I want us to build a powered shoulder exoskeleton for people who lift boxes or work overhead all day: pickers, fitters, ceiling crews. It should hold up 5 kg at each upper arm through ordinary lifting and 10 kg for a few seconds, so 20 kg over both. It has to keep up with a normal lift, say 150 degrees a second, from 20 degrees behind hanging to 120 in front. The shoulders must otherwise move freely, and the load should end up on the hips. Aim for 7 kg all in, on a 36 V battery (our dealers stock those chargers) that lasts 3 hours at 40 W and swaps without tools.

We sell through dealers, who fit one unit to a whole crew and repair it with hand tools. So one size has to cover 400 to 490 mm from mid-belt to shoulder joint, 60 mm of spread in shoulder width and 40 mm in upper-arm length. With the arms down it must pass an 850 mm doorway, and the pack on the spine shouldn't stand more than 125 mm off the back. It works indoors, with dust, swarf and the odd drip. Wearer and colleague each need a stop that cuts the assist without relying on software.

Plan on 150 a year and a unit cost under 4,000 euros, with little money sunk in tooling. We have mills, lathes, a laser and press brake, a welding bay, a sewing room, an electronics bench and filament printers that take 300 mm. Nearby firms do moulding, casting, gear cutting, extrusion, hardening, plating and rubber work.

**Design reasoning**

**What the arm asks for**

The cuff sits on the upper arm, so the lever is short. I put its furthest place 260 mm from the shoulder axis. 5 kg there is 49 N, or 12.8 N m; 10 kg is 25.5 N m. The powered part of the arm must also lift itself, which I estimate at 1.5 N m. So I need about 14 N m for work and 27 N m for seconds.

Only the lift needs a motor. If every other shoulder joint turns on an upright pin, gravity has no moment about it while the wearer stands upright, and he moves it for nothing. That gives one drive a side.

**Fitting the drive beside an upper arm**

A frameless motor kit, 50 mm across, gives 0.54 N m rated, and I limit it to 1 N m. With 32:1 and 87 percent that is 0.54 × 32 × 0.87 = 15 N m, and 28 N m peak. At 180 degrees a second the motor turns at 960 rpm and generates about 11 V, so 36 V leaves plenty in hand.

I could stack the motor on the shoulder axis. Two planetary stages of 4:1 make only 16:1, or 7.5 N m, so the stack would need a third. Motor and third stage add about 45 mm a side, and leaving out a belt gives back some 14. The machine would then be about 830 mm wide, with 10 mm to spare at each side of the door. Instead the motor lies 154.3 mm down the arm, where there is room, and a toothed belt with 18 and 36 teeth supplies the missing 2:1. The pod is then 79 mm deep. A strain-wave gear would do the ratio in one piece, but I expect it to be the dearest thing in the product, and the cost aim rules it out.

Both stages share one ring of 54 teeth, with suns and planets of 18. One planet serves in all twelve places. I choose module 1 because the suns must be hollow for a cable: at module 0.7 the input sun would keep only 1.2 mm between its 8.5 bore and the tooth roots. At peak each output planet loads its pin with 28 / (3 × 0.018) = 519 N. On a 6 mm dowel, 4.2 mm out from the carrier, that is about 103 MPa.

The ring turns with the pod and the last carrier is bolted to the hub, so the pod swings and the hub stays still. A crossed roller bearing, 50 x 66 x 8, carries the pod. A pin in an arc groove stops it just under 5 degrees beyond the working range of -25 to 135. A plate under the belt props the motor against the reducer; without it the pull would bend the chassis. A capsule slip ring takes supply and CAN through the joint, so no loop of cable hangs out there to catch on racking. Three of its 2 A rings serve each pole, against a 5 A fuse.

**A shoulder that wanders**

The wearer's shoulder joint moves forward and back as he reaches, so a fixed arm over it would fight him. A cranked strut swings 30 degrees each way on a carriage behind the back, and a level link runs forward from its top. Left free, that link could fold toward the neck. A rod behind the strut makes a parallelogram and keeps the link pointing forward. A last upright pin lets the arm's plane turn from 30 degrees inward to 80 outward.

With strut and arm stretched out, the cuff is about 0.46 m from the strut's foot. 100 N there is 46 N m; the arm's weight adds some and the rod takes some away. I size the pins for 48 N m, still to be tested: 283 MPa in a solid 12 mm pin, so they are hardened bearing steel. The rod is steep and pulls the pivots apart, so each strut pin has a head and a lock nut. Strut, link, carriage and yoke are 7075, milled from plate or bar. At 300 arms a year, forging dies or casting patterns would be tooling money that the brief doesn't want to spend.

**Down to the hips, for any back**

A solid 30 x 12 slide carries the yoke and runs in acetal liners in a 40 x 20 x 2 tube. Both arms straight ahead, with the struts swung forward, put 200 N about 0.43 m in front of the gas spring that bears it, or 86 N m. Across the lower pair of yoke screws, where 20 mm of width is left, that is 180 MPa before the arms' own weight. 7075 yields near 500, so one such lift won't bend it for good. Fatigue at the tapped holes isn't shown and has to be worked out, with that weight, before release. Shims are picked for each tube, since the bore of an extrusion varies more than the slide's play may.

A row of pin holes would set the length cheaply, but with a crew sharing one unit I prefer a locking gas spring with a release lever. It hangs on pins with play, so the bowing spine doesn't bend it. Its 80 mm stroke is short of the 90 asked for. A second set of belt threads, 40 mm higher, brings the range to 387 to 507 mm. The carriages slide 35 mm a side on the yoke's rail, and the cuffs 50 mm in steps of 10.

**Battery, stops and covers**

Ten 18650 cells give 36 V and 3.5 Ah, or 126 Wh. Hung on the outside of the cover, the battery and its latch would stand about 141 mm off the back. So the cells stand in two layers and the case sinks into a bay in the cover.

Two transistors in series feed both drives. Each is held on by its own loop through the chest stop, the back stop and the power switch, so any of these cuts the assist without software.

Only three pieces are moulded: spine cover, pod shell and pod cover. The spine cover is 449 mm tall, too long for our printers, and the pod covers are needed 300 times a year. They have 2 mm walls and 1 degree of draft. Small plastic pieces are printed, apart from the acetal sliders, which are milled, and sheet metal is laser cut. A rubber apron, gaskets and a small well round the gas spring are there to keep drips off the boards.

**Putting it together**

The spine comes first, then carriages, struts and links. Each pod is closed and tested on the bench, then hung on four M5 screws and one plug. Cables, cover, harness and battery follow. A dealer changes a pod the same way, after taking off the small hub cap. The arm cables lie in open channels, with slack for the back's travel held between two clips.

**Against the brief**

- 5 kg an arm: 52 N at the furthest cuff setting against 49, by calculation. That rests on the gearing's 87 percent, so it is to be tested. Holding it level without end is another matter: the driver cuts back as the winding warms. How soon is to be tested.
- 10 kg for seconds: 101 N against 98 on torque. The margin is thin, and the load path is to be tested.
- Speed and range: 180 degrees a second by calculation, to be tested under load; -25 to 135 degrees against -20 to 120, met.
- Free shoulders: three upright pivots a side; their drag, and how they swing when the wearer bends, are to be tested.
- Load on the hips: the path runs through spine and belt; how much the straps take is to be tested.
- 7 kg: missed. I estimate about 8 kg. I know of no cheap way to save a whole kilogram, so I ask you: will 8 kg do, or may lighter pieces cost more?
- 3 hours at 40 W: 3.15 hours if new cells give their full rating, with next to nothing left for ageing; to be tested. Once they have lost 5 percent it is missed, so the pack needs cells of higher capacity. The battery swaps by a thumb latch: met. It charges at 42 V through a 5.5 x 2.1 jack: do your dealers' chargers fit that?
- Fit: 387 to 507 mm, 70 mm and 50 mm against 400 to 490, 60 and 40; met. The last step in back length and the shoulder width each need four screws.
- Doorway: at most about 770 mm at the widest setting, against 850; met.
- Pack depth: 110 mm at the latch's thumb ridge, against 125; met. The links' rear screws reach about 118 when the shoulders are drawn right back.
- Two stops without software: missed. Each cuts the drive supply, but there is no brake, so a stopped arm sinks, and how fast is to be tested. That could bring a load down on someone, so before anyone wears it each driver board must get a normally closed relay that shorts the motor's windings when the drive supply is cut, even while the falling arm's motor feeds current back into it, and a test with 10 kg an arm must show that the motor then lets it sink gently. How to feed the relay's coil has still to be worked out. On the drive supply, the falling arm's motor could keep it pulled in. A diode against that would also bar the braking energy from its resistor on the spine. A wire of its own needs a ninth ring, and the slip ring has eight, all taken. The model doesn't have this relay.
- Dust, swarf and drips: to be tested; it isn't watertight, and the pods' open vents still need a mesh.
- Hand-tool repair: met for pods, cuffs and battery. Link and bracket share a pressed pin, so they must come as one spare.
- Cost: not costed, so 4,000 euros is unproven; pieces, labour and moulds must be priced before release. The shared planets, the belt stage, three moulds only and printed small pieces serve it.

The printed cuff shell worries me most. I estimate 8.5 MPa at rated torque with the cuff at its shortest setting, where I would allow 8.75 for long life, so it goes on the test bench first. That is no margin on an estimate, and peak torque about doubles the stress, so its rib must also be made deeper.

design.py (build123d, millimetres) builds the pieces and their assembly, and ends with product, the parts list, where each made piece names the folder of its shop programs. Its other words: bodies: what moves as one, the first standing still; joins: how the copies of a body hold; joints: a tree, each at 0 in the pose drawn; stops: copies that meet at the end of a range; loops: pins that close a linkage; couples: gears, screws, belts and cables; springs: their two ends; cables: drawn only; order: each copy with the way it comes from, and how far; show: about six seconds of the product at work; stands: false if it is held, hung or bolted down; mounted: what a wall, door or bench holds; slings: cloth or cord fast to two bodies; carries: the load of its use; yearly: how many are made in a year; spec: the ratings, loads, sizes and flows of such a product; drives: what moves each axis; tools: tool points with their payload. Part 1 of 4:

FILE: design.py
"""Powered shoulder exoskeleton: a telescopic spine, two free shoulder linkages and two driven arm pods."""
import functools
import math
from collections import defaultdict

from build123d import *


SIDES = {"right": 1, "left": -1}  # +x is the wearer's right, +y is forward
CLEAR = {3: 3.4, 4: 4.5, 5: 5.5}  # ISO 273 clearance holes
CSK = 2.24  # ISO 10642 head, in screw diameters
COUNTERBORE = 9  # for an ISO 4762 M5 head
LEAD = 0.4  # lead-in chamfer
GRIP, SHAFT_GRIP = 0.01, 0.005  # interference of a ball bearing in its seat (N6) and on its shaft (k5)
WALL, DRAFT = 2, 1  # of the plastic covers; only the moulded ones have draft
TAPER = math.tan(math.radians(DRAFT))
CORNER_R = WALL / 2  # inside corners of the mouldings; the outside takes a wall more
SHUT_OFF = 3.2  # degrees from the pull, where a mould's cavity shuts on its core
GATE_W, GATE_T, GATE_ROOM, GATE_PLAY = 10, 1.3, 14, 0.7  # the gates under the rims, and the room that their vestiges get in the mating piece
INSERT_D, INSERT_L, BOSS_D = 4, 6, 7.4  # M3 heat-set inserts

# Spine: a slide in a 40 x 20 x 2 tube
TUBE_W, TUBE_D, TUBE_WALL, TUBE_Z = 40, 20, 2, (12, 414)
TUBE_FRONT = 4
TUBE_BACK = TUBE_FRONT - TUBE_D
PLATE_T, PLATE_TOP = 1.5, 432
PLATE_FRONT = TUBE_FRONT + PLATE_T
SLIDE_W, SLIDE_T, SLIDE_Z = 30, 12, (232, 458)
LINER_L, LINER_W, LINER_PLAY, SHIM_T = 102, 35.6, 0.05, 0.5
BACK_TRAVEL, BACK_STOP_Z, BACK_STOP_HOLE, BACK_STOP_D = 80, 319, 5.2, 8
NUT_PITCH, NUT_L, NUT_W, NUT_T = 24, 37, 12, 5
RIVET_NUTS = {4: (6, 8, 8.5), 5: (7, 9, 9.5)}  # shank, countersunk head, length as set
BELT_SCREW_Z, BELT_STEP = (31, 111), 40  # for a short back the belt goes on a step higher: 387 to 507 from belt to shoulder
LUG_H, LOWER_LUG_Z, UPPER_LUG_Z, LUG_FLANGE, UPPER_LUG_PITCH, LUG_TAB = 14, 205, 506, 8, 10, 26
GAS_Y, GAS_D, GAS_ROD, GAS_Z = -37, 16, 8, (LOWER_LUG_Z + LUG_H + 2, UPPER_LUG_Z - 13)  # at peak lift the spine bows 4 toward the straight spring
GAS_EYE_Z, GAS_EYE_T, RELEASE_HEAD_Z = (LOWER_LUG_Z + LUG_H / 2, UPPER_LUG_Z + LUG_H / 2), 6, (GAS_Z[1] + 1, UPPER_LUG_Z - 2)
CLEVIS_W, CLEVIS_GAP, CLEVIS_PIN, CLEVIS_HOLE, CLEVIS_PLAY = (14, 18), 6.8, 6, 6.1, 0.3  # lower and upper lug
E_CLIP = (4, 9, 0.7)  # DIN 6799: groove, outside, thickness

# Spine cover, battery bay and switch box
COVER_HALF, COVER_BACK, COVER_Z, COVER_GATE_Z = 36, -58, (8, 457), 250
COVER_ROWS = [(350, 36, -48, 29), (368, 37, -47, 29), (386, 40, -44, 27), (404, 46, -39, 25), (422, 57, -32, 24), (440, 75, -23, 24)]  # z, half width, y of the side's edge, half width of the back
SHIELD_Y, CREASE_Y, WINDOW_HALF, WINDOW_TOP = -59.5, -23, 22, 362
NOTCH_HALF, NOTCH_BACK, RELIEF_Y, RELIEF_LEAN = 17, GAS_Y - 11, -0.8, 0.5  # the notch in the cover's top, and the step in its rim that clears the yoke
BOX_HALF, BOX_BACK, BOX_TOP, BAY_Z, BAY_FLOOR = 21, -88, 290, (21.5, 193.5), -26.7
BAY_PLAY, BAY_SIDE_PLAY, BAY_LEAD = 0.7, 0.5, 2
RUNNER_X, RUNNER_W, KEY_Z, KEY_H = 13, (1.2, 2.4), (140, 164), 8  # level runners under the battery, and the key that lets it in one way round
WELL_Z, WELL_WALL, GASKET_T, GASKET_GAP, TOP_SEAL_T = (BOX_TOP + 0.5, WINDOW_TOP), 1.5, 2, 1.4, 1.5
WELL_RIM, WELL_HOLE, WELL_HOLE_Y, COLLAR_D = COVER_BACK + WALL + GASKET_GAP, 22, GAS_Y + 1.5, 30
WALL_SCREWS, WALL_PLAY, WALL_LIP = [(-50, 426), (50, 426)], 0.4, 0.8  # the front wall behind the yoke
POWER_Z, POWER_D, STOP_Z, STOP_D, GUARD_T = 263, 22, 381, 16, 3
COVER_SCREWS, COVER_POST = [(s * x, z) for x, z in ((30, 22), (30, 212), (40, 423)) for s in (-1, 1)], 35
BOSS_Y = TUBE_FRONT - COVER_POST
BOX_SCREWS = [(x, z) for x in (-15.5, 15.5) for z in (203, 284)]
LATCH_Y, LATCH_Z, LATCH_PEG_Z, LATCH_TRAVEL, LATCH_SPRING_Z = -80, (189, 213), 201, 5, (207, 225)
LATCH_W, LATCH_T, LATCH_SPRING_D, LATCH_WIRE = 12, 8, 5, 0.5

# Battery: ten 18650 cells in two layers
BATTERY_HALF, LID_T, CELL_D, CELL_L = 20, 6, 18.4, 65
BATTERY_Y = (BOX_BACK, BAY_FLOOR)
BATTERY_Z = (BAY_Z[0] + BAY_PLAY, BAY_Z[1] - BAY_PLAY - LID_T)
LID_SCREWS = [(14, BOX_BACK + 6), (14, BAY_FLOOR - 6)]
PLUG_Z, PLUG_W, PLUG_H, PLUG_L, JACK_AT = 174, 16, 8, 11, (-69, 170)
DOCK_SCREWS, DOCK_FLOAT = [(0, PLUG_Z - 11), (0, PLUG_Z + 11)], 0.6

# Boards: outline and holes
BOARD_T, BOARD_POST = 1.6, 25
BOARD_Y = TUBE_FRONT - BOARD_POST
POWER_BOARD, POWER_BOARD_Z, POWER_HOLES = (62, 64), 256, [(x, y) for x in (-26, 26) for y in (-27, 27)]
MAIN_BOARD, MAIN_BOARD_Z, MAIN_HOLES = (66, 72), 404, [(x, y) for x in (-28, 28) for y in (-31, 4)]
DRIVER_BOARD, DRIVER_X, DRIVER_HOLES = (76, 52), 81, [(x, y) for x in (-33, 33) for y in (-21, 21)]
DRIVER_TAB = (0, 26, -32.5)  # from x to x, out to y: for two of the DC link's capacitors
POWER_SOCKETS = {"battery": (-16, -25), "switch": (26, -15), "brake": (16, -27), "right": (20, 14), "left": (-20, 14), "link": (26, 0)}
MAIN_SOCKETS = {"link": (23, -23), "stop": (-19, -21), "controller": (21, -13)}
DRIVER_SOCKETS = {"supply": (-31, -5), "motor": (31, 0), "joint encoder": (-19, 21), "motor encoder": (19, 21)}
ARM_CABLE, CABLE_BEND, BATTERY_LEAD, MOTOR_LEAD = 4, 12.5, 2.6, 2  # the leads have 1.5 and 0.75 mm2
ARM_EXIT, CONTROLLER_EXIT = (13.5, -27), (-12.5, -42)  # where the cables leave the spine cover
ARM_BOW = (12, -29, 555)  # a bow in each arm's cable, over its clip, pays out as the shoulders are set wider and the strut swings
P_CLIP_W, P_CLIP_T, P_CLIP_BORE, P_CLIP_REACH = 6, 0.8, ARM_CABLE - 0.2, 7  # each of these cables is gripped near its socket and again on the upper lug
P_CLIP_RISE = P_CLIP_BORE / 2 + P_CLIP_T
TUBE_CLIP, BOARD_CLIP, CLIP_POST = ((TUBE_FRONT + TUBE_BACK) / 2, 309), (MAIN_HOLES[-1][0], MAIN_BOARD_Z + MAIN_HOLES[-1][1]), 20
LUG_CLIPS = [(GAS_Y + s * 17, GAS_EYE_Z[1]) for s in (1, -1)]  # for the arms' cables and for the controller's
RESISTOR_AT, RESISTOR_T = ((TUBE_FRONT + TUBE_BACK) / 2, 165), 5

# Yoke
YOKE_T, YOKE_HALF, YOKE_TOP, YOKE_FOOT, TONGUE_HALF = 8, 100, 508, 416, 18
YOKE_WINDOWS, YOKE_WINDOW_Z = [(4, 47), (55, 88)], (481, 502)
YOKE_SCREWS = [(x, z) for x in (-8, 8) for z in (436, 451)]
WIDTH_RANGE, RAIL_W, RAIL_H, RAIL_HALF = (-10, 25), 10, 3, 92

# Shoulder linkage: strut and tie rod form a parallelogram in plan
FOOT_X, STRUT_Y, ROD_Z = 45, -22, 470
STRUT_OUT, STRUT_Z, STRUT_W, STRUT_FACES = 78, (482, 603), 28, (-12, 10)
STRUT_KNEES, STRUT_RISE, STRUT_SWING = (19, 34), 60, 30  # heights of the outer and inner knee
STRUT_H = STRUT_Z[1] - STRUT_Z[0]
CARRIAGE_W, CARRIAGE_PITCH, SHELF_H, HEEL_T, TAIL, ROD_SPACER, BALL_W = 38, 26, 22, 5, 23, 2.5, 9
ROD_BACK, TAIL_HALF, TAIL_ROOT = TAIL + ROD_SPACER + BALL_W / 2, 8, -8
EYE_D, EYE_SHOULDER, EYE_THREAD, EYE_SEAT = 6, 20, 9.5, 6.8  # ISO 7379 shoulder screws, 6 deep in reamed seats
PIN_D, PIN_SEAT, PIN_GRIP, PIN_BORE, THRUST_T, END_PLAY = 12, 12.27, 0.03, 6, 1, 0.2
PIN_HEAD, PIN_HEAD_T, PIN_NECK, PIN_STUD, STUD_RELIEF, END_WASHER_T = 15, 1.5, 8, 9, (3.9, 1.3), 1.2
HEAD_ROOM, NECK_ROOM = PIN_HEAD + 0.5, PIN_NECK + 0.3
STRUT_WEB, STRUT_FLOOR, STRUT_CABLE_WAY, STRUT_CABLE_IN = 3, 14, (8, 5), (26, 56)  # the cable way is round-bottomed: width, depth
CUP_D, CUP_SEAT, CUP_L, CUP_BORE = 16, 15.96, 10, 33  # HK1210 needle cups
STRUT_SCREWS = [(0, CUP_BORE / 2), (STRUT_OUT, STRUT_H - CUP_BORE / 2)]
LINK_T, LINK_END_T, LINK_END, LINK_KNEE = 16, 13, (51, 118), 99
LINK_BOSS_D, LINK_BOSS_H = 22, SHELF_H - LINK_T  # gives the pin as long a seat as the carriage does
LINK_Z = STRUT_Z[1] + THRUST_T + LINK_BOSS_H
LINK_CHANNEL, FORK_GAP, EYE_Z = 10, 0.5, LINK_T / 2
LINK_CHANNEL_SIDES, LINK_CHANNEL_ENDS = (-0.4, 0.7), (24, 19)  # past the knee the channel keeps off the inner edge, and it ends at the fork's step
ROD_RISE = LINK_Z + EYE_Z - ROD_Z
ROD_SPAN, ROD_D, ROD_END_GAP = math.hypot(STRUT_OUT, ROD_RISE), 9, 20
TOE, TOE_RANGE = {"right": 38, "left": 30}, (-30, 80)  # the plane in which the arm rises, outward from straight ahead
SHOULDER_Z, POD_OUT = 498, 105

# Bracket, hub and pod share a frame: x down the arm, z outward along the shoulder axis, 0 on the pod's inner face
BRACKET_W, BRACKET_TOP, BRACKET_UNDER, BRACKET_WALL = 32, -144, -100, 3
BRACKET_SLOPE, SLANT_CHANNEL = [(BRACKET_TOP, -61), (-84, -1)], (-28, 38)
FORK_X = (SHOULDER_Z - LINK_Z - LINK_END_T - FORK_GAP, SHOULDER_Z - LINK_Z + FORK_GAP + END_PLAY)
FORK_CUP, FORK_CUP_SEAT, FORK_LIPS = (14, 20, 12), 19.96, (17.5, 13.5)  # a BK1412 needle cup 30 above an HK1210: 930 N at peak torque, a sixth of C0
FORK_WASHER_D, FORK_RECESS, FORK_LEAD = 22, 22.2, 1
HUB_D, HUB_Z, HUB_FLOOR, HUB_FLAT, CAP_T = 76, (-21, -1), -6, -34.5, 1.5
HUB_CUP_D = HUB_D - 3  # its rim only hides the tongue and carries no load
FLANGE_SCREWS = [(x, y) for x in (-15, 15) for y in (-10, 10)]  # four M5 on 30 x 20
HUB_SCREWS, HUB_CAP_SCREWS, PILOT_D = [(0, -20.5), (0, 20.5)], [(0, -12), (0, 12)], 25
CABLE_RUN, CABLE_WAY, CABLE_SLOT, CABLE_SLOT_FLOOR = HUB_FLOOR - 4.7, 16.5, 6.6, HUB_FLOOR + 1  # the slip ring's plug passes the hole, and its lead the slot
SLIP_RING_D, SLIP_RING_Z, HUB_BORE, CONNECTOR_X = 12.5, (-14.5, 0.5), 10.5, (-68, -44)
LIFT_RANGE, OVERRUN = (-25, 135), 5
STOP_PIN_ANGLE = sum(LIFT_RANGE) / 2

# Reducer: two 4:1 planetary stages in one ring
MODULE, SUN_TEETH, PLANET_TEETH, RING_TEETH, BACKLASH = 1, 18, 18, 54, 0.08
ORBIT = MODULE * (SUN_TEETH + PLANET_TEETH) / 2
STAGE = 1 + RING_TEETH / SUN_TEETH
OUTPUT_BEARING, OUTPUT_Z, CLAMP_GAP = (50, 66, 8), 1.5, 0.2  # the gaps under housing and carrier leave the screws to clamp the bearing's rings
INPUT_BEARING = (12, 21, 5)  # 6801
CARRIER_TOP, PLANET_Z, PLANET_W, SPIDER_Z = 11.5, (11.7, 25.2), 8, (20, 25)
RING_D, RING_Z, HOUSING_CIRCLE, HOUSING_TOP = 62, (12, 33.5), 36.5, 41
HOUSING_FLANGE_D, HOUSING_FLANGE_Z = 79, (13, 19)
GLAND_D, GLAND_Z, GLAND_LEAD, GLAND_LEAD_ANGLE = OUTPUT_BEARING[1] + 1.6, (10.6, 12), 1, 18  # for a 66 x 1 O-ring, with a lead-in to ISO 3601-2
CABLE_TUBE_D, CABLE_TUBE_TOP = 8, 60
SUN_SEAT, SUN_SPIGOT, PLANET_PIN_SEAT, STOP_PIN_SEAT, RING_GRIP = 14, 14.04, 5.98, 3.98, 0.09  # press fits
SUN_JOURNAL = INPUT_BEARING[0] + SHAFT_GRIP
DOWEL_HOLE, DOWEL_REACH = 6.07, 4  # the output planets' pins reach into the hub and clock it

# Belt stage (HTD 390-3M-9) and frameless motor
BELT_PITCH, BELT_Z, PULLEY_TEETH = 3, (46, 55), (18, 36)
RATIO = STAGE**2 * PULLEY_TEETH[1] / PULLEY_TEETH[0]
MOTOR_X, MOTOR_D, MOTOR_TOP, SHIELD_TOP, MOTOR_PILOT = 154.3, 64, 35, 38, 22
STATOR_D, STATOR_Z, ROTOR_BORE = 50, (13.5, 28.5), 14
ROTOR_BEARING, ROTOR_BEARING_Z = (8, 16, 5), (4, 33)  # 688
ROTOR_JOURNAL = ROTOR_BEARING[0] + SHAFT_GRIP
PRELOAD_FLOOR = ROTOR_BEARING_Z[0] - 0.6  # the lower bearing floats on a wave washer
ROTOR_FLAT, SUN_FLAT = (3.5, SHIELD_TOP + 4.2), (5.5, sum(BELT_Z) / 2)  # y and z of the flats under the pulleys' set screws
MOTOR_SCREWS, MOTOR_FLAT = [(x, y) for x in (-16, 16) for y in (-23.5, 23.5)], 27
MOTOR_SHIFT = (-4, 1)  # the motor slides in to take the belt, and out to tension it
ENCODER_POSTS, ENCODER_POST = [(0, -23), (0, 23)], 20
ENCODER_TOP, LEAD_CREST, LEAD_CLAMP_X = HOUSING_TOP + ENCODER_POST + BOARD_T, 69, (CABLE_BEND, 18)
BRACE_T, BRACE_SCREWS, SHIELD_SCREWS = 2, [(18.5, -12), (18.5, 12)], [(-15, -16), (-15, 16)]

# Pod
POD_R, BARREL_R, LEDGE, CHASSIS_T, SEAM_Z, BARREL_TOP, COVER_END = 42, 36, 2, 6, 40, 73, 145
POD_ROWS = [(40, 0.7, 0), (54, 1.5, 2), (65, 4.2, 7.5), (73, 10, 22), (78, 18, 72)]  # z, inset from the outline, further inset at the shoulder end
SCARF_Z, JAMB_X = 55, 141.5  # below the bridge the cover's ends lap two leaning jambs of the shell
COVER_EDGE = [(COVER_END, SEAM_Z), (COVER_END - 0.2, SCARF_Z), (140.3, 62.5), (126, 80)]  # x, z: leaves a land where the cover runs out on the barrel
ROOF_BLEND = 0.2  # the share of the last slope that is rounded inside
POD_SCREWS, COLUMN_TOP, BRIDGE_Z = [(48, -33), (48, 33), (112, -31), (112, 31)], SEAM_Z - 2, BELT_Z[1] + 3
VENT_ANGLES, VENT_W, VENT_H = (-75, -25, 25, 75), 14, 2.5

# Arm bar and cuff
BAR_X, BAR_W, BAR_NECK, BAR_T, BAR_WALL, BAR_FLOOR, TRACK_FLOOR = (123, 288), 46, 39, 22, 6, 3, 6
BAR_SCREWS = [(x, y) for x in (132, 165) for y in (-11, 11)]
CUFF_TRAVEL, CUFF_PITCH, INDEX_HOLE = 50, 10, 3.2
CUFF_SLIDE_X, CUFF_STEP, CUFF_SEAT = (222, 284), -19, -24
GUIDE_SCREWS, GUIDE_SHOULDER, GUIDE_THREAD, GUIDE_GROOVE = [(x, y) for x in (229, 277) for y in (-8, 8)], 4, 8, (10.5, 3.2)
PLUNGER_AT, PLUNGER_TRAVEL = (228, -12.5), 4.5
CUFF_X, CUFF_Z, CUFF_L, CUFF_R, CUFF_SHELL_T, CUFF_PAD_T, CUFF_SCREWS = 260, -86, 92, 54.5, 2.5, 5, (-10, 10)
CUFF_RIB_R, CUFF_RIB_OFFSET, CUFF_RIB_ROOT, CUFF_RIB_TOP = 58.5, 6, 52, 24  # the rib is deepest beside the seat and runs out under the arm

# Chest controller, on the left shoulder strap
CONTROLLER_W, CONTROLLER_L, CONTROLLER_H, CONTROLLER_LID, CONTROLLER_Z = 36, 84, 22, 3, 420
CONTROLLER_SCREWS = [(x, y) for x in (-13, 13) for y in (-37, 37)]
CHEST_STOP_Y, GAUGE_Y, DIAL_Y, GAUGE, GROMMET_D, GROMMET_Z = 22, -3, -24, (22, 9), 7, 9

# Belt and harness: a path is a strip's left face, as a run of lengths and (radius, angle) bends; a negative angle bends to the right
WEB_T, FRAME_T, BELT_T, BELT_PAD_T, BACK_PAD_T, STRAP_T = 1.2, 2.5, 1, 8, 5, 3
BELT_H, FRAME_H, STRAP_W, STRAP_X, STRAP_Z, CHEST_Z = 142, 136, 50, 72, 442, 350
CLAMP_L, CLAMP_W, CLAMP_T, CLAMP_Z, CLAMP_PITCH = 46, 14, 3, 453, 26
FRAME_PATH = [50, (109, 70), 8]
BELT_PATH = [50, (108, 70), 12, (69, 20), 50, (64, 90), 38]
BELT_PAD_PATH = [(step[0] - BELT_PAD_T, step[1]) if isinstance(step, tuple) else step for step in BELT_PATH]
BUCKLE_BAR, CHEST_BAR, LOCK_BAR = 2, 22, 12
BUCKLE_LOOP, HEM = [(BUCKLE_BAR, 220), 4.4, (1.5 + WEB_T, -40)], [(2 * WEB_T, -180), 10]  # round the bar and back onto itself; the hem can't pull through
WAIST_PATH = [30, (65, 90), 65, (BUCKLE_BAR + WEB_T, -220), 4.4, (1.5, 40), 58.6, (67.5, -90), 5, (WEB_T, 180), 10]  # for girths to 1140
CHEST_PATH, FRONT_PATH = [66, *BUCKLE_LOOP, 60, *HEM], [191, *BUCKLE_LOOP, 130, *HEM]
STRAP_PATH = [58, (58, 90), 69, (90, 90), 168]
KEEPER_PATH, KEEPER_X = [6, (WEB_T, 75), 1.3, (3.3, -150), 1.3, (WEB_T, 75), 6], -59  # over the controller's cable
HANGER_PATH, HANGER_W, HANGER_Z = [10, (3, 40), 4, (6, -40), 22, (6, -40), 4, (3, 40), 10], 12, 543
SLEEVE_PATH = [(CUFF_R - WEB_T, 356)]
CUFF_PAD_PATH = [(CUFF_R - WEB_T - CUFF_PAD_T, 350)]
CUFF_STRAP_START, CUFF_STRAP_RUN, LOOP_BAR, LOOP_LEAD = 138, 150, 3, 2
CUFF_STRAP_PATH = [(CUFF_R, CUFF_STRAP_RUN), LOOP_LEAD, (LOOP_BAR / 2 + WEB_T, -183), LOOP_LEAD, (61.3, -200)]  # through the loop and back on itself: 115 of tail at a girth of 400

CUT = Mode.SUBTRACT
PLANES = {"z": (Plane.XY, 1), "y": (Plane.XZ, -1), "x": (Plane.YZ, 1)}


# Sketches

def polar(r, *angles):
    return [(r * math.cos(math.radians(a)), r * math.sin(math.radians(a))) for a in angles]


def mirrored(half):
    """The corners of a symmetric outline from those of its right half."""
    return [*half, *[(-x, *rest) for x, *rest in reversed(half)]]


def discs(d, *centres):
    with BuildSketch() as sketch:
        with Locations(*(centres or [(0, 0)])):
            Circle(d / 2)
    return sketch.sketch


def outline(corners):
    """A polygon; the third number of a corner is its radius."""
    with BuildSketch() as sketch:
        area = sum(a[0] * b[1] - b[0] * a[1] for a, b in zip(corners, [*corners[1:], corners[0]]))
        Polygon(*[c[:2] for c in corners[::1 if area > 0 else -1]], align=None)
        for x, y, r in (c for c in corners if len(c) == 3 and c[2]):
            fillet(sketch.vertices().sort_by_distance((x, y, 0))[0], r)
    return sketch.sketch


def rect(x0, x1, y0, y1, r=0):
    return outline([(x0, y0, r), (x1, y0, r), (x1, y1, r), (x0, y1, r)])


def slot(a, b, width):
    with BuildSketch() as sketch:
        SlotCenterPoint(((a[0] + b[0]) / 2, (a[1] + b[1]) / 2), b, width)
    return sketch.sketch


def hexagon(across_flats):
    with BuildSketch() as sketch:
        RegularPolygon(across_flats / 2, 6, major_radius=False)
    return sketch.sketch


def two_circles(x0, r0, x1, r1):
    """Two circles on the x axis and their tangents."""
    lean = math.degrees(math.acos((r0 - r1) / (x1 - x0)))
    a, b = [(x0 + x, y) for x, y in polar(r0, lean, -lean)]
    c, d = [(x1 + x, y) for x, y in polar(r1, -lean, lean)]
    with BuildSketch() as sketch:
        with BuildLine():
            ThreePointArc(a, (x0 - r0, 0), b)
            Line(b, c)
            ThreePointArc(c, (x1 + r1, 0), d)
            Line(d, a)
        make_face()
    return sketch.sketch


def pod_outline(inset=0, shortened=0):
    return two_circles(shortened, POD_R - inset, MOTOR_X, BARREL_R - inset)


@functools.cache
def gear_outline(teeth, addendum=1, dedendum=1.25, thinned=BACKLASH):
    """20 degree involute teeth, the first one on +x."""
    pitch, pressure = MODULE * teeth / 2, math.radians(20)
    base, root, tip = pitch * math.cos(pressure), pitch - dedendum * MODULE, pitch + addendum * MODULE
    start, step = max(base, root), 360 / teeth

    def flank(r, angle, hand):
        roll = math.acos(base / max(r, base))
        half = (math.pi * MODULE / 2 - thinned) / (2 * pitch) + math.tan(pressure) - pressure - math.tan(roll) + roll
        return polar(r, angle + hand * math.degrees(half))[0]

    with BuildSketch() as sketch:
        with BuildLine():
            for angle in (k * step for k in range(teeth)):
                for hand in (-1, 1):
                    ThreePointArc(*[flank(r, angle, hand) for r in (start, (start + pitch) / 2, pitch)])
                    ThreePointArc(*[flank(r, angle, hand) for r in (pitch, (pitch + tip) / 2, tip)])
                    if root < base:
                        Line(flank(root, angle, hand), flank(base, angle, hand))
                ThreePointArc(flank(tip, angle, -1), *polar(tip, angle), flank(tip, angle, 1))
                ThreePointArc(flank(root, angle, 1), *polar(root, angle + step / 2), flank(root, angle + step, -1))
        make_face()
    return sketch.sketch


def path_end(path):
    place = Location()
    for step in path:
        if isinstance(step, tuple):
            centre = math.copysign(*step)
            place *= Pos(0, centre) * Rot(0, 0, step[1]) * Pos(0, -centre)
        else:
            place *= Pos(step, 0)
    return place


def band(path, thickness):
    """The section of a strip that starts along +x; the path is its left face."""
    def point(steps, depth):
        return (path_end(steps) * Pos(0, -depth)).position

    with BuildSketch() as sketch:
        with BuildLine():
            for depth in (0, thickness):
                for k, step in enumerate(path):
                    a, b = point(path[:k], depth), point(path[:k + 1], depth)
                    if isinstance(step, tuple):
                        ThreePointArc(a, point([*path[:k], (step[0], step[1] / 2)], depth), b)
                    else:
                        Line(a, b)
            for steps in ([], path):
                Line(point(steps, 0), point(steps, thickness))
        make_face()
    return sketch.sketch


def chamfered(profile):
    """(radius, z) points from (diameter, z) corners; the third number of a corner is its chamfer."""
    corners, points = [Vector(c[0] / 2, c[1]) for c in profile], []
    for k, (corner, given) in enumerate(zip(corners, profile)):
        neighbours = (corners[k - 1], corners[(k + 1) % len(corners)])
        points += [corner + (n - corner).normalized() * given[2] for n in neighbours] if len(given) == 3 else [corner]
    return [(p.X, p.Y) for p in points]


# Features of the part that is being built

def prism(sketch, start, end, along="z", mode=Mode.ADD):
    """Extrudes a sketch in (x, y) along z, in (x, z) along y, or in (y, z) along x."""
    plane, sign = PLANES[along]
    return extrude(plane.offset(sign * min(start, end)) * sketch, abs(end - start), dir=plane.z_dir * sign, mode=mode)


def drafted(sketch, start, end, along="z", mode=Mode.ADD, angle=DRAFT):
    """A prism that narrows from start to end."""
    plane, sign = PLANES[along]
    extrude(plane.offset(sign * start) * sketch, abs(end - start), dir=plane.z_dir * math.copysign(1, sign * (end - start)), taper=angle, mode=mode)


def holes(d, centres, start, end, along="z"):
    prism(discs(d, *centres), start, end, along, CUT)


def turned(profile, mode=Mode.ADD):
    revolve(Plane.XZ * outline(chamfered(profile)), Axis.Z, mode=mode)


def drilled(d, depth, face, way):
    """A blind hole on the z axis, with the drill's cone."""
    turned([(0, face), (d, face), (d, face + way * depth), (0, face + way * (depth + 0.3 * d))], CUT)


def insert_holes(centres, start, end, along="z"):
    """Tapered seats for heat-set inserts, cored on to the end of their bosses."""
    drafted(discs(INSERT_D + 0.03, *centres), start, end, along, CUT, 0.6)


def sunk_holes(d, head, centres, face, far, along="z"):
    plane, sign = PLANES[along]
    for centre in centres:
        with Locations(Plane(plane.offset(sign * face).from_local_coords(centre), z_dir=plane.z_dir * sign * (face - far))):
            CounterSinkHole(d / 2, head / 2, abs(far - face), 90)


def countersinks(d, centres, face, far, along="z"):
    """Clearance holes from face to far for countersunk screws of diameter d."""
    sunk_holes(CLEAR[d], CSK * d, centres, face, far, along)


def bevel(corner, size, start, end, along):
    """Chamfers the straight, square edge that runs through the corner."""
    prism(outline([(corner[0] + a, corner[1] + b) for a, b in ((size, 0), (0, size), (-size, 0), (0, -size))]), start, end, along, CUT)


def screw_flat(y, z):
    prism(rect(-5, 5, z - 3, z + 3), y, y + 1, "y", CUT)


def pair(pitch, height=0):
    return [(-pitch / 2, height), (pitch / 2, height)]


PLANET_PINS = polar(ORBIT, 0, 120, 240)
HOUSING_SCREWS = polar(HOUSING_CIRCLE, *range(30, 360, 60))
BELT_SCREWS = [p for z in BELT_SCREW_Z for p in pair(NUT_PITCH, z)]
BELT_NUTS = [(x, z + step) for step in (0, BELT_STEP) for x, z in BELT_SCREWS]
LOWER_LUG_SCREWS, UPPER_LUG_SCREWS = pair(NUT_PITCH, LOWER_LUG_Z + LUG_H / 2), pair(UPPER_LUG_PITCH, UPPER_LUG_Z + LUG_H / 2)
TUBE_NUTS = [(5, BELT_NUTS, TUBE_FRONT, 1), (5, LOWER_LUG_SCREWS, TUBE_BACK, -1), (4, DOCK_SCREWS, TUBE_BACK, -1)]  # thread, places, y of the face, the way that it looks
CLAMP_SCREWS = [(s * STRAP_X + x, z) for s in SIDES.values() for x, z in pair(CLAMP_PITCH, CLAMP_Z)]


# Spine

def make_spine_tube():
    with BuildPart() as tube:
        prism(rect(-TUBE_W / 2, TUBE_W / 2, TUBE_BACK, TUBE_FRONT), *TUBE_Z)
        prism(rect(TUBE_WALL - TUBE_W / 2, TUBE_W / 2 - TUBE_WALL, TUBE_BACK + TUBE_WALL, TUBE_FRONT - TUBE_WALL), *TUBE_Z, mode=CUT)
        for d, centres, face, way in TUBE_NUTS:
            sunk_holes(*RIVET_NUTS[d][:2], centres, face, face - way * TUBE_WALL, "y")
        holes(3, [RESISTOR_AT], TUBE_W / 2 - TUBE_WALL, TUBE_W / 2, "x")
        holes(3, [TUBE_CLIP], -TUBE_W / 2, TUBE_W / 2, "x")
        holes(BACK_STOP_HOLE, [(0, BACK_STOP_Z)], TUBE_BACK, TUBE_FRONT, "y")
    return tube.part


BOARD_POSTS = [(x, y + POWER_BOARD_Z) for x, y in POWER_HOLES] + [(x, y + MAIN_BOARD_Z) for x, y in MAIN_HOLES]
PLATE_NOTCH = [(TONGUE_HALF + 20, PLATE_TOP, 2), (TONGUE_HALF + 4, TUBE_Z[1], 2)]  # for the yoke's tongue


def make_spine_plate():
    with BuildPart() as plate:
        prism(outline(mirrored([(COVER_HALF, COVER_Z[0], 3), (COVER_HALF, 372, 60), (45, 406, 40), (64, PLATE_TOP, 2), *PLATE_NOTCH])), TUBE_FRONT, PLATE_FRONT, "y")
        for low, high in ((40, 62), (80, 102), (120, 142), (160, 305), (333, 400)):  # the tube closes these windows
            prism(rect(-17, 17, low, high, 6), TUBE_FRONT, PLATE_FRONT, "y", CUT)
        for x, z in pair(2 * COVER_HALF, COVER_GATE_Z):  # for the cover's gate, either way round
            prism(Pos(x, z) * rect(-GATE_T - GATE_PLAY, GATE_T + GATE_PLAY, -GATE_ROOM / 2, GATE_ROOM / 2, 1), TUBE_FRONT, PLATE_FRONT, "y", CUT)
        holes(CLEAR[3], COVER_SCREWS + BOARD_POSTS + WALL_SCREWS, TUBE_FRONT, PLATE_FRONT, "y")
        holes(CLEAR[5], [(0, BACK_STOP_Z), *BELT_NUTS], TUBE_FRONT, PLATE_FRONT, "y")
    return plate.part


def make_nut_plate():
    with BuildPart() as plate:
        prism(rect(-NUT_L / 2, NUT_L / 2, -NUT_W / 2, NUT_W / 2, 4), 0, NUT_T)
        holes(5, pair(CARRIAGE_PITCH), 0, NUT_T)
    return plate.part


LINER_BACK = TUBE_D / 2 - TUBE_WALL - SHIM_T


def liner_outline():
    top = TUBE_Z[1] - BACK_STOP_Z
    return outline(mirrored([(LINER_W / 2 - 1, top - LINER_L), (LINER_W / 2, top - LINER_L + 3), (LINER_W / 2, top)])) - discs(BACK_STOP_D + 0.1)


def make_slide_liner():
    """Half of the bush in the tube's mouth; the stop bolt's spacer holds it. The halves don't meet, so the shims set the slide's play."""
    with BuildPart() as liner:
        prism(liner_outline(), 0.5, LINER_BACK, "y")
        prism(rect(-SLIDE_W / 2 - 2 * LINER_PLAY, SLIDE_W / 2 + 2 * LINER_PLAY, 0, SLIDE_T / 2 + LINER_PLAY), -LINER_L, LINER_L, mode=CUT)
    return liner.part


def make_liner_shim():
    """Picked from 0.3 to 0.8 thick to suit the bore of each tube, for 0.1 to 0.2 of play."""
    with BuildPart() as shim:
        prism(liner_outline(), LINER_BACK, LINER_BACK + SHIM_T, "y")
    return shim.part


SPACER_HALF = LINER_BACK + SHIM_T - LINER_PLAY
STOP_SPACER = [(5.3, -SPACER_HALF), (BACK_STOP_D, -SPACER_HALF, 0.2), (BACK_STOP_D, SPACER_HALF, 0.2), (5.3, SPACER_HALF)]


def make_stop_spacer():
    """Faced to suit its pair of shims, 0.1 under the bore of their tube (15.5 to 16.5), so that it never stands proud of them."""
    with BuildPart() as spacer:
        turned(STOP_SPACER)
    return spacer.part


def make_spine_slide():
    spare = 0.2
    with BuildPart() as slide:
        prism(rect(-SLIDE_W / 2, SLIDE_W / 2, *SLIDE_Z, 3), -SLIDE_T, 0, "y")
        prism(slot((0, BACK_STOP_Z - BACK_TRAVEL + spare), (0, BACK_STOP_Z - spare), BACK_STOP_D + 2 * spare), -SLIDE_T, 0, "y", CUT)
        holes(5, YOKE_SCREWS, -SLIDE_T, 0, "y")
    return slide.part


def make_yoke():
    inner, outer = FOOT_X + WIDTH_RANGE[0] - CARRIAGE_PITCH / 2, FOOT_X + WIDTH_RANGE[1] + CARRIAGE_PITCH / 2
    with BuildPart() as yoke:
        prism(outline(mirrored([(TONGUE_HALF, YOKE_FOOT, 4), (36, 436, 12), (82, 436, 6), (YOKE_HALF, 453, 8), (YOKE_HALF, 517, 5), (89, 517, 4),
                                (80, YOKE_TOP, 8), (17, YOKE_TOP, 8), (10, UPPER_LUG_Z + LUG_H, 3)])), 0, YOKE_T, "y")
        prism(rect(-RAIL_HALF, RAIL_HALF, ROD_Z - RAIL_W / 2, ROD_Z + RAIL_W / 2, 2), -RAIL_H, 0, "y")  # the carriages' rail takes the arms' roll
        for s in SIDES.values():
            for x0, x1 in YOKE_WINDOWS:
                prism(rect(s * x0, s * x1, *YOKE_WINDOW_Z, 5), 0, YOKE_T, "y", CUT)
            prism(slot((s * (inner + 0.25), ROD_Z), (s * (outer - 0.25), ROD_Z), CLEAR[5]), -RAIL_H, YOKE_T, "y", CUT)
            prism(rect(s * (inner - 7), s * (outer + 7), ROD_Z - 6.3, ROD_Z + 6.3, 4.5), YOKE_T - NUT_T - 0.5, YOKE_T, "y", CUT)  # nut track
        countersinks(5, YOKE_SCREWS, YOKE_T, 0, "y")
        countersinks(4, UPPER_LUG_SCREWS, YOKE_T, 0, "y")
        holes(4, CLAMP_SCREWS, 0, YOKE_T, "y")
    return yoke.part


def clevis(back):
    """The gap for an eye of the gas spring, and its pin's hole."""
    prism(slot((0, back), (0, GAS_Y + 8), CLEVIS_GAP), 0, LUG_H, mode=CUT)
    holes(CLEVIS_HOLE, [(GAS_Y, LUG_H / 2)], -TUBE_W / 2, TUBE_W / 2, "x")


def make_lower_lug():
    flange, half = TUBE_BACK - LUG_FLANGE, CLEVIS_W[0] / 2
    with BuildPart() as lug:
        prism(outline(mirrored([(18, TUBE_BACK, 1), (18, flange, 1), (half, flange), (half, GAS_Y - 8, 2)])), 0, LUG_H)
        clevis(GAS_Y - 10)
        holes(CLEAR[5], pair(NUT_PITCH, LUG_H / 2), flange, TUBE_BACK, "y")
    return lug.part


def make_upper_lug():
    """The thumb on the tab and a finger under the gas spring's lever release it without pressing the yoke down."""
    half = CLEVIS_W[1] / 2
    with BuildPart() as lug:
        prism(outline(mirrored([(half, 0, 1), (half, GAS_Y - LUG_TAB, 5)])), 0, LUG_H)
        clevis(GAS_Y - 8)
        holes(4, pair(UPPER_LUG_PITCH, LUG_H / 2), -14, 0, "y")
        holes(3, [(y, z - UPPER_LUG_Z) for y, z in LUG_CLIPS], -half, half, "x")
    return lug.part


def cover_section(z, half, side, back, inset=0, slope=0):
    front, side = TUBE_FRONT + inset, side + inset * (0.4 + slope / 2)
    half -= inset * math.hypot(1, slope)
    return Plane.XY.offset(z) * outline(mirrored([(half, front), (half - TAPER * (front - side), side, 6 - inset), (back - inset / 2, COVER_BACK + inset, 6 - inset)]))


def spine_cover_hull(inset):
    """The spine cover's column and flare, or the room that lies inset inside them."""
    rows, foot, top = [COVER_ROWS[0], *COVER_ROWS, COVER_ROWS[-1]], COVER_Z[0] + inset, COVER_Z[1] - inset
    sections = [cover_section(*row, inset, (b[1] - a[1]) / (b[0] - a[0])) for a, row, b in zip(rows, rows[1:], rows[2:])]
    front, back = TUBE_FRONT + 3, COVER_BACK - 1
    lean = TAPER * (front - back)
    with BuildPart() as hull:
        loft(sections)
        extrude(sections[0], COVER_ROWS[0][0] - foot, dir=(0, 0, -1))
        extrude(sections[-1], top - COVER_ROWS[-1][0], dir=(0, 0, 1))
        prism(outline([(front, foot), (front, top), (back, top - lean), (back, foot + lean)]), -YOKE_HALF, YOKE_HALF, "x", Mode.INTERSECT)
        fillet(hull.faces().sort_by(Axis.Z)[-1].edges().sort_by(Axis.Y)[:-1], 4 - inset)
        fillet(hull.faces().sort_by(Axis.Z)[0].edges().sort_by(Axis.Y)[:-1], CORNER_R + WALL - inset)
    return hull.part


def battery_bay(grown):
    half = BATTERY_HALF + BAY_SIDE_PLAY + grown
    with BuildPart() as bay:
        drafted(rect(-half, half, BAY_Z[0] - grown, BAY_Z[1] + grown), BAY_FLOOR + grown, BOX_BACK, "y", angle=-0.6)
        fillet(bay.edges() - bay.faces().sort_by(Axis.Y)[0].edges(), CORNER_R + grown)
    return bay.part


@functools.cache
def spine_cover_body(inset=0):
    """The spine cover's skin, or the room that lies inset inside it."""
    toe, bay = BOX_HALF - inset, battery_bay(inset)
    with BuildPart() as shelf:  # foot under the battery
        loft([Plane.XZ.offset(-y) * rect(-half, half, low + inset, high - 1.2 * inset, 0 if inset else 2.5)
              for y, half, low, high in ((COVER_BACK + 5, toe + 0.6, 9.2, BAY_Z[0]), (BOX_BACK + 1 + inset, toe, 14.5, BAY_Z[0] - 0.4))])
        if inset:
            fillet(shelf.edges() - shelf.faces().sort_by(Axis.Y)[-1].edges(), CORNER_R)
        else:
            add(bay, mode=CUT)  # bay and foot share one floor
    with BuildPart() as body:
        add(spine_cover_hull(inset))
        add(bay, mode=CUT)
        fillet(body.edges(Select.LAST).filter_by_position(Axis.X, -BOX_HALF - inset, BOX_HALF + inset).group_by(Axis.Y, tol_digits=2)[0], CORNER_R)  # the bay's mouth
        add(shelf.part)
    return body.part


def plug_window(spare=0):
    return rect(-PLUG_W / 2 - spare, PLUG_W / 2 + spare, PLUG_Z - PLUG_H / 2 - spare, PLUG_Z + PLUG_H / 2 + spare)


def key_section(spare=0):
    return rect(RUNNER_X - 1 - spare, RUNNER_X + 1 + spare, KEY_Z[0] - 2 * spare, KEY_Z[1] + 2 * spare)


def make_spine_cover():
    with BuildPart() as bosses:
        drafted(discs(BOSS_D, *COVER_SCREWS), BOSS_Y, COVER_BACK, "y", angle=-0.6)
        for x, z in COVER_SCREWS[:4]:
            drafted(rect(x, math.copysign(COVER_HALF, x), z - 2, z + 2), BOSS_Y, COVER_BACK, "y", angle=-0.6)  # ties the boss to the wall
        insert_holes(COVER_SCREWS, BOSS_Y, COVER_BACK, "y")
        add(spine_cover_body(WALL / 2), mode=Mode.INTERSECT)
    with BuildPart() as cover:
        add(spine_cover_body())
        prism(outline(mirrored([(7, WINDOW_TOP + 2, 3), (21, 398, 30), (21, COVER_Z[1] - 6, 3)])), SHIELD_Y, COVER_BACK + 1, "y")  # raised shield
        add(spine_cover_body(WALL), mode=CUT)
        add(bosses.part)
        add(side_creases(), mode=CUT)
        prism(outline(mirrored([(WINDOW_HALF, BOX_TOP, 2), (WINDOW_HALF, WINDOW_TOP - 9, 8), (12, WINDOW_TOP, 8)])), SHIELD_Y, COVER_BACK + 4, "y", CUT)
        prism(rect(-17, 17, POWER_Z - 30, POWER_Z + 14, 5), COVER_BACK, COVER_BACK + 4, "y", CUT)  # behind the switch box
        prism(plug_window(DOCK_FLOAT + 0.2), BAY_FLOOR, BAY_FLOOR + WALL, "y", CUT)
        for x, _ in pair(2 * RUNNER_X):
            prism(Pos(x, 0) * outline(mirrored([(RUNNER_W[0] / 2, BOX_BACK + 1), (RUNNER_W[1] / 2, BAY_FLOOR)])), BAY_Z[0] - 1, BATTERY_Z[0])
        bevel((BOX_BACK + 1, BATTERY_Z[0]), BAY_LEAD + 1, -BOX_HALF - 1, BOX_HALF + 1, "x")
        drafted(key_section(), BAY_FLOOR, BAY_FLOOR - KEY_H, "y")
        add(spine_cover_notches(), mode=CUT)
        holes(STOP_D + 0.3, [(0, STOP_Z)], SHIELD_Y, COVER_BACK + 4, "y")
        holes(CLEAR[3], BOX_SCREWS, COVER_BACK, COVER_BACK + 4, "y")
    return cover.part


def top_notch():
    """For slide, gas spring and cables; its sides lean for the mould's shut-off, under the top seal"""
    mouth = TUBE_FRONT + 1
    return outline(mirrored([(NOTCH_HALF, NOTCH_BACK, 8), (NOTCH_HALF + (mouth - NOTCH_BACK) * math.tan(math.radians(SHUT_OFF)), mouth)]))


def spine_cover_notches():
    top = COVER_Z[1]
    with BuildPart() as notches:
        prism(top_notch(), top - 6, top)
        prism(outline([(TUBE_FRONT, PLATE_TOP), (RELIEF_Y, PLATE_TOP + RELIEF_LEAN), (RELIEF_Y, top), (TUBE_FRONT, top)]), -80, 80, "x")  # for the yoke
    return notches.part


def side_creases():
    side, back = (COVER_HALF - 0.4 - TAPER * (TUBE_FRONT - y) for y in (CREASE_Y, COVER_BACK))
    with BuildPart() as creases:
        prism(outline([(side, CREASE_Y), (back, COVER_BACK), (COVER_HALF, COVER_BACK), (COVER_HALF, CREASE_Y)]), COVER_Z[0], COVER_ROWS[0][0] - 5)
        mirror(about=Plane.YZ)
    return creases.part


def well_section(grown=0):
    return rect(-WINDOW_HALF - grown, WINDOW_HALF + grown, WELL_Z[0] - grown, WELL_Z[1] + grown, 1.5 + grown)


def make_spring_well():
    """Shuts the window off from the boards, and drains over its sill; bedded in silicone on the tube, and clear of the gas spring"""
    with BuildPart() as well:
        prism(well_section(WELL_WALL), WELL_RIM, TUBE_BACK, "y")
        prism(well_section(), WELL_RIM, TUBE_BACK - WELL_WALL, "y", CUT)
        holes(WELL_HOLE, [(0, WELL_HOLE_Y)], WELL_Z[0] - WELL_WALL, WELL_Z[1] + WELL_WALL)
        holes(11, [(0, BACK_STOP_Z)], TUBE_BACK - WELL_WALL, TUBE_BACK, "y")
    return well.part


def make_well_gasket():
    """The cover squeezes it by 30%."""
    with BuildPart() as gasket:
        prism(well_section(3.5) - well_section(), WELL_RIM - GASKET_T, WELL_RIM, "y")
    return gasket.part


def make_well_collar():
    """Stretched on the gas spring, it covers the well's hole and slides over it as the spine bows"""
    with BuildPart() as collar:
        prism(discs(COLLAR_D) - discs(GAS_D - 0.6), 0, TOP_SEAL_T)
    return collar.part


WALL_FRONT = TUBE_BACK + WELL_WALL


def cover_room(spare, y):
    """The inside of the spine cover at y, as a sketch in (x, z), so much smaller all round."""
    return Plane.XZ.offset(-y).to_local_coords(section(spine_cover_hull(WALL + spare), Plane.XZ.offset(-y), mode=Mode.PRIVATE))


def make_front_wall():
    """Shuts the boards off from the yoke and slide at every back length; its sills drain forward over the plate's edge"""
    (upper, top, _), (lower, foot, _) = PLATE_NOTCH
    side, roof = TUBE_W / 2 + 0.2, COVER_Z[1] - 0.6
    above = outline(mirrored([(side, foot), (side, foot - WALL), (lower + 1, foot - WALL), (upper + 1, top - WALL), (YOKE_HALF, top - WALL), (YOKE_HALF, roof)]))
    recess = outline(mirrored([(lower, foot), (upper, top), (YOKE_HALF, top), (YOKE_HALF, roof)]))
    face = (cover_room(WALL_PLAY, TUBE_BACK) + rect(-18, 18, top, roof)) & above
    with BuildPart() as wall:
        prism(face, TUBE_BACK, WALL_FRONT, "y")
        prism(face - recess, TUBE_BACK, TUBE_FRONT, "y")
        prism(discs(9, *WALL_SCREWS), TUBE_BACK, TUBE_FRONT, "y")
        holes(2.3, WALL_SCREWS, TUBE_FRONT - 13, TUBE_FRONT, "y")
    return wall.part


def make_wall_gasket():
    """Stuck round the front wall's edge, it presses on the inside of the cover"""
    inside = outline(mirrored([(50, PLATE_TOP - WALL), (64, 443, 2), (64, COVER_Z[1] - 9, 2)]))
    rim = (cover_room(WALL_PLAY - WALL_LIP, TUBE_BACK) & rect(-YOKE_HALF, YOKE_HALF, PLATE_TOP - WALL, COVER_Z[1])) - inside
    with BuildPart() as gasket:
        prism(rim, TUBE_BACK - GASKET_T, TUBE_BACK, "y")
    return gasket.part


def make_top_seal():
    """An apron on the gas spring that roofs the notch in the cover's top; the cables are pushed in through its slits."""
    with BuildPart() as seal:
        prism(rect(-25, 25, GAS_Y - 15, -1, 4), 0, TOP_SEAL_T)
        prism(rect(-SLIDE_W / 2 - 0.2, SLIDE_W / 2 + 0.2, -SLIDE_T - 0.2, 0), 0, TOP_SEAL_T, mode=CUT)
        holes(GAS_D - 0.6, [(0, GAS_Y)], 0, TOP_SEAL_T)
        for x, y in (*mirrored([ARM_EXIT]), CONTROLLER_EXIT):
            holes(ARM_CABLE + 0.5, [(x, y)], 0, TOP_SEAL_T)
            prism(rect(x, math.copysign(25, x), y - 0.25, y + 0.25), 0, TOP_SEAL_T, mode=CUT)
    return seal.part

def make_switch_box():
    with BuildPart() as box:
        prism(outline(mirrored([(BOX_HALF, COVER_BACK), (BOX_HALF, BOX_BACK, 5)])), BAY_Z[1], BOX_TOP)
        prism(rect(WALL - BOX_HALF, BOX_HALF - WALL, BOX_BACK + WALL, COVER_BACK + 8, 3), BAY_Z[1] + WALL, BOX_TOP - WALL, mode=CUT)
        for s in SIDES.values():
            prism(rect(BOX_BACK + 6, COVER_BACK - 3, 211, BOX_TOP - 6, 3), s * (BOX_HALF - 0.3), s * BOX_HALF, "x", CUT)  # side panel
        prism(discs(9, *BOX_SCREWS), BOX_BACK + WALL, COVER_BACK, "y")
        holes(2.3, BOX_SCREWS, COVER_BACK - 13, COVER_BACK, "y")
        prism(rect(-12, 12, BOX_BACK + 1, LATCH_Y + 7), BAY_Z[1], LATCH_SPRING_Z[1] + 3)  # latch guide
        prism(rect(-LATCH_W / 2 - 0.25, LATCH_W / 2 + 0.25, LATCH_Y - LATCH_T / 2 - 0.25, LATCH_Y + LATCH_T / 2 + 0.25), BAY_Z[1], LATCH_SPRING_Z[1], mode=CUT)
        prism(rect(-3.3, 3.3, LATCH_PEG_Z - 3, LATCH_PEG_Z + 3 + LATCH_TRAVEL), BOX_BACK, LATCH_Y, "y", CUT)
        holes(POWER_D + 0.3, [(0, POWER_Z)], BOX_BACK, BOX_BACK + WALL, "y")
        bevel((BOX_BACK, BAY_Z[1]), BAY_LEAD, -BOX_HALF, BOX_HALF, "x")
    return box.part


def make_stop_guard():
    with BuildPart() as guard:
        prism(outline([(*p, 5) for p in polar(21, 30, 150, 270)]), 0, GUARD_T)
        holes(STOP_D + 0.3, [(0, 0)], 0, GUARD_T)
    return guard.part


def make_latch_bolt():
    half, (tip, top) = LATCH_T / 2, LATCH_Z
    with BuildPart() as bolt:
        prism(outline([(half, tip), (half, top), (-half, top), (-half, tip + 4.5), (half - 1.5, tip)]), -LATCH_W / 2, LATCH_W / 2, "x")
        holes(5.6, [(0, 0)], LATCH_SPRING_Z[0], top)
        holes(1.7, [(0, LATCH_PEG_Z)], -half, half, "y")
    return bolt.part


def make_latch_knob():
    with BuildPart() as knob:
        prism(rect(-10, 10, -7, 18, 3), -3, -0.3, "y")
        prism(rect(-9, 9, 13, 17, 1), -6, -3, "y")  # thumb ridge
        prism(rect(-3, 3, -3, 3), -1, LATCH_Y - LATCH_T / 2 - BOX_BACK, "y")
        holes(2.5, [(0, 0)], -3, 5, "y")
    return knob.part


def make_latch_spring():
    return make_ring(LATCH_SPRING_D - 2 * LATCH_WIRE, LATCH_SPRING_D, LATCH_SPRING_Z[1] - LATCH_SPRING_Z[0])


def battery_section(inset=0):
    return rect(inset - BATTERY_HALF, BATTERY_HALF - inset, BATTERY_Y[0] + inset, BATTERY_Y[1] - inset, 5 - inset)


def make_battery_case():
    foot, top = BATTERY_Z
    with BuildPart() as case:
        prism(battery_section(), foot, top)
        prism(battery_section(WALL), foot + WALL, top, mode=CUT)
        for x, y in LID_SCREWS:
            prism(rect(x - 4.5, x + 4.5, y - 4.5, y + 4.5, 3), foot + 1, top)
        holes(2.3, LID_SCREWS, top - 12, top)
        for s in SIDES.values():
            prism(rect(BOX_BACK + 6, COVER_BACK - 3, 70, 182, 3), s * (BATTERY_HALF - 0.3), s * BATTERY_HALF, "x", CUT)  # grip
            for z in (143, 149, 155):
                prism(slot((-77, z - 4), (-67, z + 4), 2), s * (BATTERY_HALF - 0.9), s * BATTERY_HALF, "x", CUT)  # finger grooves
        prism(plug_window(), BAY_FLOOR - WALL, BAY_FLOOR, "y", CUT)
        prism(key_section(0.8), BAY_FLOOR - KEY_H - 0.5, BAY_FLOOR, "y", CUT)
        bevel((BAY_FLOOR, foot), BAY_LEAD, -BATTERY_HALF, BATTERY_HALF, "x")
        holes(8.3, [JACK_AT], BATTERY_HALF - WALL, BATTERY_HALF, "x")
    return case.part


def make_battery_lid():
    with BuildPart() as lid:
        prism(battery_section(), 0, LID_T)
        prism(rect(WALL + 0.2 - BATTERY_HALF, 9, BATTERY_Y[0] + WALL + 0.2, BATTERY_Y[1] - WALL - 0.2, 3), -2, 0)  # spigot
        prism(rect(-LATCH_W / 2 - 1, LATCH_W / 2 + 1, LATCH_Y - LATCH_T / 2 - 1, LATCH_Y + LATCH_T / 2 + 0.5), LID_T - 4.4, LID_T, mode=CUT)  # latch notch
        for s in SIDES.values():
            prism(rect(s * 4.5, s * 8.5, BAY_FLOOR - PLUG_L - 8, BAY_FLOOR - PLUG_L), PLUG_Z - PLUG_H / 2 - BATTERY_Z[1], 0)  # these fingers back the plug
        bevel((BAY_FLOOR, LID_T), BAY_LEAD, -BATTERY_HALF, BATTERY_HALF, "x")
        holes(3.2, LID_SCREWS, 0, LID_T)
        holes(6.2, LID_SCREWS, LID_T - 3, LID_T)
    return lid.part


# Shoulder linkage

CARRIAGE_STOP = STRUT_W / 2 * math.sin(math.radians(STRUT_SWING)) + STRUT_FACES[1] * math.cos(math.radians(STRUT_SWING))
GROOVE_HALF, GROOVE_DEPTH = RAIL_W / 2 + 0.04, RAIL_H + 0.2


def eye_seat(z):
    """Takes the eye screw's shoulder; the thread lies behind it, where nothing bends."""
    holes(EYE_D, [(0, z)], -TAIL, EYE_SEAT - TAIL, "y")
    holes(EYE_D - 0.2, [(0, z)], -TAIL, EYE_SEAT + 0.7 - TAIL, "y")  # the reamer's run-out
    holes(5, [(0, z)], -TAIL, 0, "y")


def make_carriage():
    """Origin on the strut's pivot. The back plate stops the strut at both ends of its swing; its heel bears on the yoke's top bar."""
    half, face = CARRIAGE_W / 2, -STRUT_Y
    with BuildPart() as carriage:
        prism(outline(mirrored([(half, -SHELF_H / 2, 1), (half, SHELF_H / 2 + 3, 3), (9, 23, 10), (9, YOKE_TOP - ROD_Z - 1, 3)])), CARRIAGE_STOP, face, "y")
        prism(rect(-half, half, 28, YOKE_TOP - ROD_Z), CARRIAGE_STOP, face - HEEL_T, "y", CUT)
        prism(outline(mirrored([(half, -SHELF_H / 2, 1), (half, SHELF_H / 2)])), -TAIL, face, "y")
        prism(rect(-half, half, -GROOVE_HALF, GROOVE_HALF), face - GROOVE_DEPTH, face, "y", CUT)  # for the yoke's rail
        for s in (-1, 1):
            prism(rect(s * TAIL_HALF, s * half, -TAIL, TAIL_ROOT), -SHELF_H / 2, SHELF_H / 2, mode=CUT)
            bevel((face, s * GROOVE_HALF), LEAD, -half, half, "x")
        holes(PIN_SEAT, [(0, 0)], -SHELF_H / 2, SHELF_H / 2)
        holes(HEAD_ROOM, [(0, 0)], -SHELF_H / 2, PIN_HEAD_T - SHELF_H / 2)
        holes(CLEAR[5], pair(CARRIAGE_PITCH), -TAIL, face, "y")
        holes(COUNTERBORE, pair(CARRIAGE_PITCH), -TAIL, face - 22.5, "y")
        eye_seat(0)
    return carriage.part


def strut_outline(top=STRUT_H):
    half, (outer, inner) = STRUT_W / 2, STRUT_KNEES
    return outline([(-half, 0), (half, 0), (half, outer, 10), (STRUT_OUT + half, outer + STRUT_RISE, 16), (STRUT_OUT + half, top),
                    (STRUT_OUT - half, top), (STRUT_OUT - half, inner + STRUT_RISE, 10), (-half, inner, 8)])


def on_strut(x, below):
    """A point of the strut's slanted part, so far below its upper edge."""
    return x, STRUT_KNEES[1] + (x + STRUT_W / 2) * STRUT_RISE / STRUT_OUT - below


def make_strut_right():
    """The slant takes 41 N m at peak lift, mostly torsion, in the solid section under its shallow cable pocket."""
    (back, front), (width, depth), (way_end, way_z) = STRUT_FACES, STRUT_CABLE_WAY, STRUT_CABLE_IN
    with BuildPart() as strut:
        prism(strut_outline(), back, front, "y")
        prism(outline([(*on_strut(x, below), 4.5) for x, below in ((11, 4), (11, 32), (67, 32), (67, 4))]), back, front - STRUT_FLOOR, "y", CUT)
        prism(slot((back - width, way_z), (back + depth - width / 2, way_z), width), 0, way_end, "x", CUT)  # cable way in
        prism(slot(on_strut(39, 18), on_strut(54, 18), 10), back, front, "y", CUT)  # cable way out
        for x, end, way in ((0, 0, 1), (STRUT_OUT, STRUT_H, -1)):  # each pivot's nut bears on a web behind the needle cups
            holes(CUP_SEAT, [(x, 0)], end, end + way * CUP_BORE)
            holes(NECK_ROOM, [(x, 0)], end, STRUT_H / 2)
            holes(HEAD_ROOM, [(x, 0)], end + way * (CUP_BORE + STRUT_WEB), STRUT_H - end)
        holes(3, STRUT_SCREWS, back, 0, "y")
    return strut.part


def make_strut_left():
    with BuildPart() as strut:
        mirror(make_strut_right(), Plane.YZ)
    return strut.part


def make_strut_cover():
    with BuildPart() as cover:
        prism(strut_outline(STRUT_H + LINK_BOSS_H), -0.5, 0.5, "y")
        holes(CLEAR[3], STRUT_SCREWS, -0.5, 0.5, "y")
    return cover.part


PIN_FIT = PIN_SEAT + PIN_GRIP
RACE_TOP, WEB_TOP = SHELF_H + THRUST_T + CUP_BORE - 0.5, SHELF_H + THRUST_T + CUP_BORE + STRUT_WEB
NECK_TOP = WEB_TOP + THRUST_T + END_PLAY
STRUT_PIN = [(0, 0), (PIN_HEAD, 0, LEAD), (PIN_HEAD, PIN_HEAD_T), (PIN_FIT, PIN_HEAD_T), (PIN_FIT, SHELF_H - 0.6), (PIN_D, SHELF_H), (PIN_D, RACE_TOP, 0.8), (PIN_NECK, RACE_TOP),
             (PIN_NECK, NECK_TOP), (STUD_RELIEF[0], NECK_TOP), (STUD_RELIEF[0], NECK_TOP + STUD_RELIEF[1]), (5, NECK_TOP + STUD_RELIEF[1]), (5, NECK_TOP + PIN_STUD, 0.6), (0, NECK_TOP + PIN_STUD)]


def make_strut_pin():
    """Solid, and hardened from the head to the race's end: 48 N m at the seat's mouth is 283 MPa.
    The steep tie rod pulls the pivots apart with up to 800 N; head and nut take that through a thrust washer."""
    with BuildPart() as pin:
        turned(STRUT_PIN)
    return pin.part


ROD_L, ROD_THREAD, ROD_BORE = round(ROD_SPAN - 2 * ROD_END_GAP), 20, (5, 48)  # the tap drill goes on, to save weight
TIE_ROD = [(0, 0), (ROD_D, 0, LEAD), (ROD_D, ROD_L, LEAD), (0, ROD_L)]


def make_tie_rod():
    with BuildPart() as rod:
        turned(TIE_ROD)
        for end, way in ((0, 1), (ROD_L, -1)):
            drilled(*ROD_BORE, end, way)
            holes(EYE_D, [(0, 0)], end, end + way * ROD_THREAD)
    return rod.part


ROD_CONE = [(EYE_D + 0.05, 0), (8.5, 0), (14, ROD_SPACER - 1), (14, ROD_SPACER), (EYE_D + 0.05, ROD_SPACER)]


def make_rod_spacer():
    """The cone lets the eye tilt 16 degrees. Clamped with 6 kN, its foot lifts at 12 N m; the rod's 940 N give 6.6."""
    with BuildPart() as spacer:
        turned(ROD_CONE)
    return spacer.part
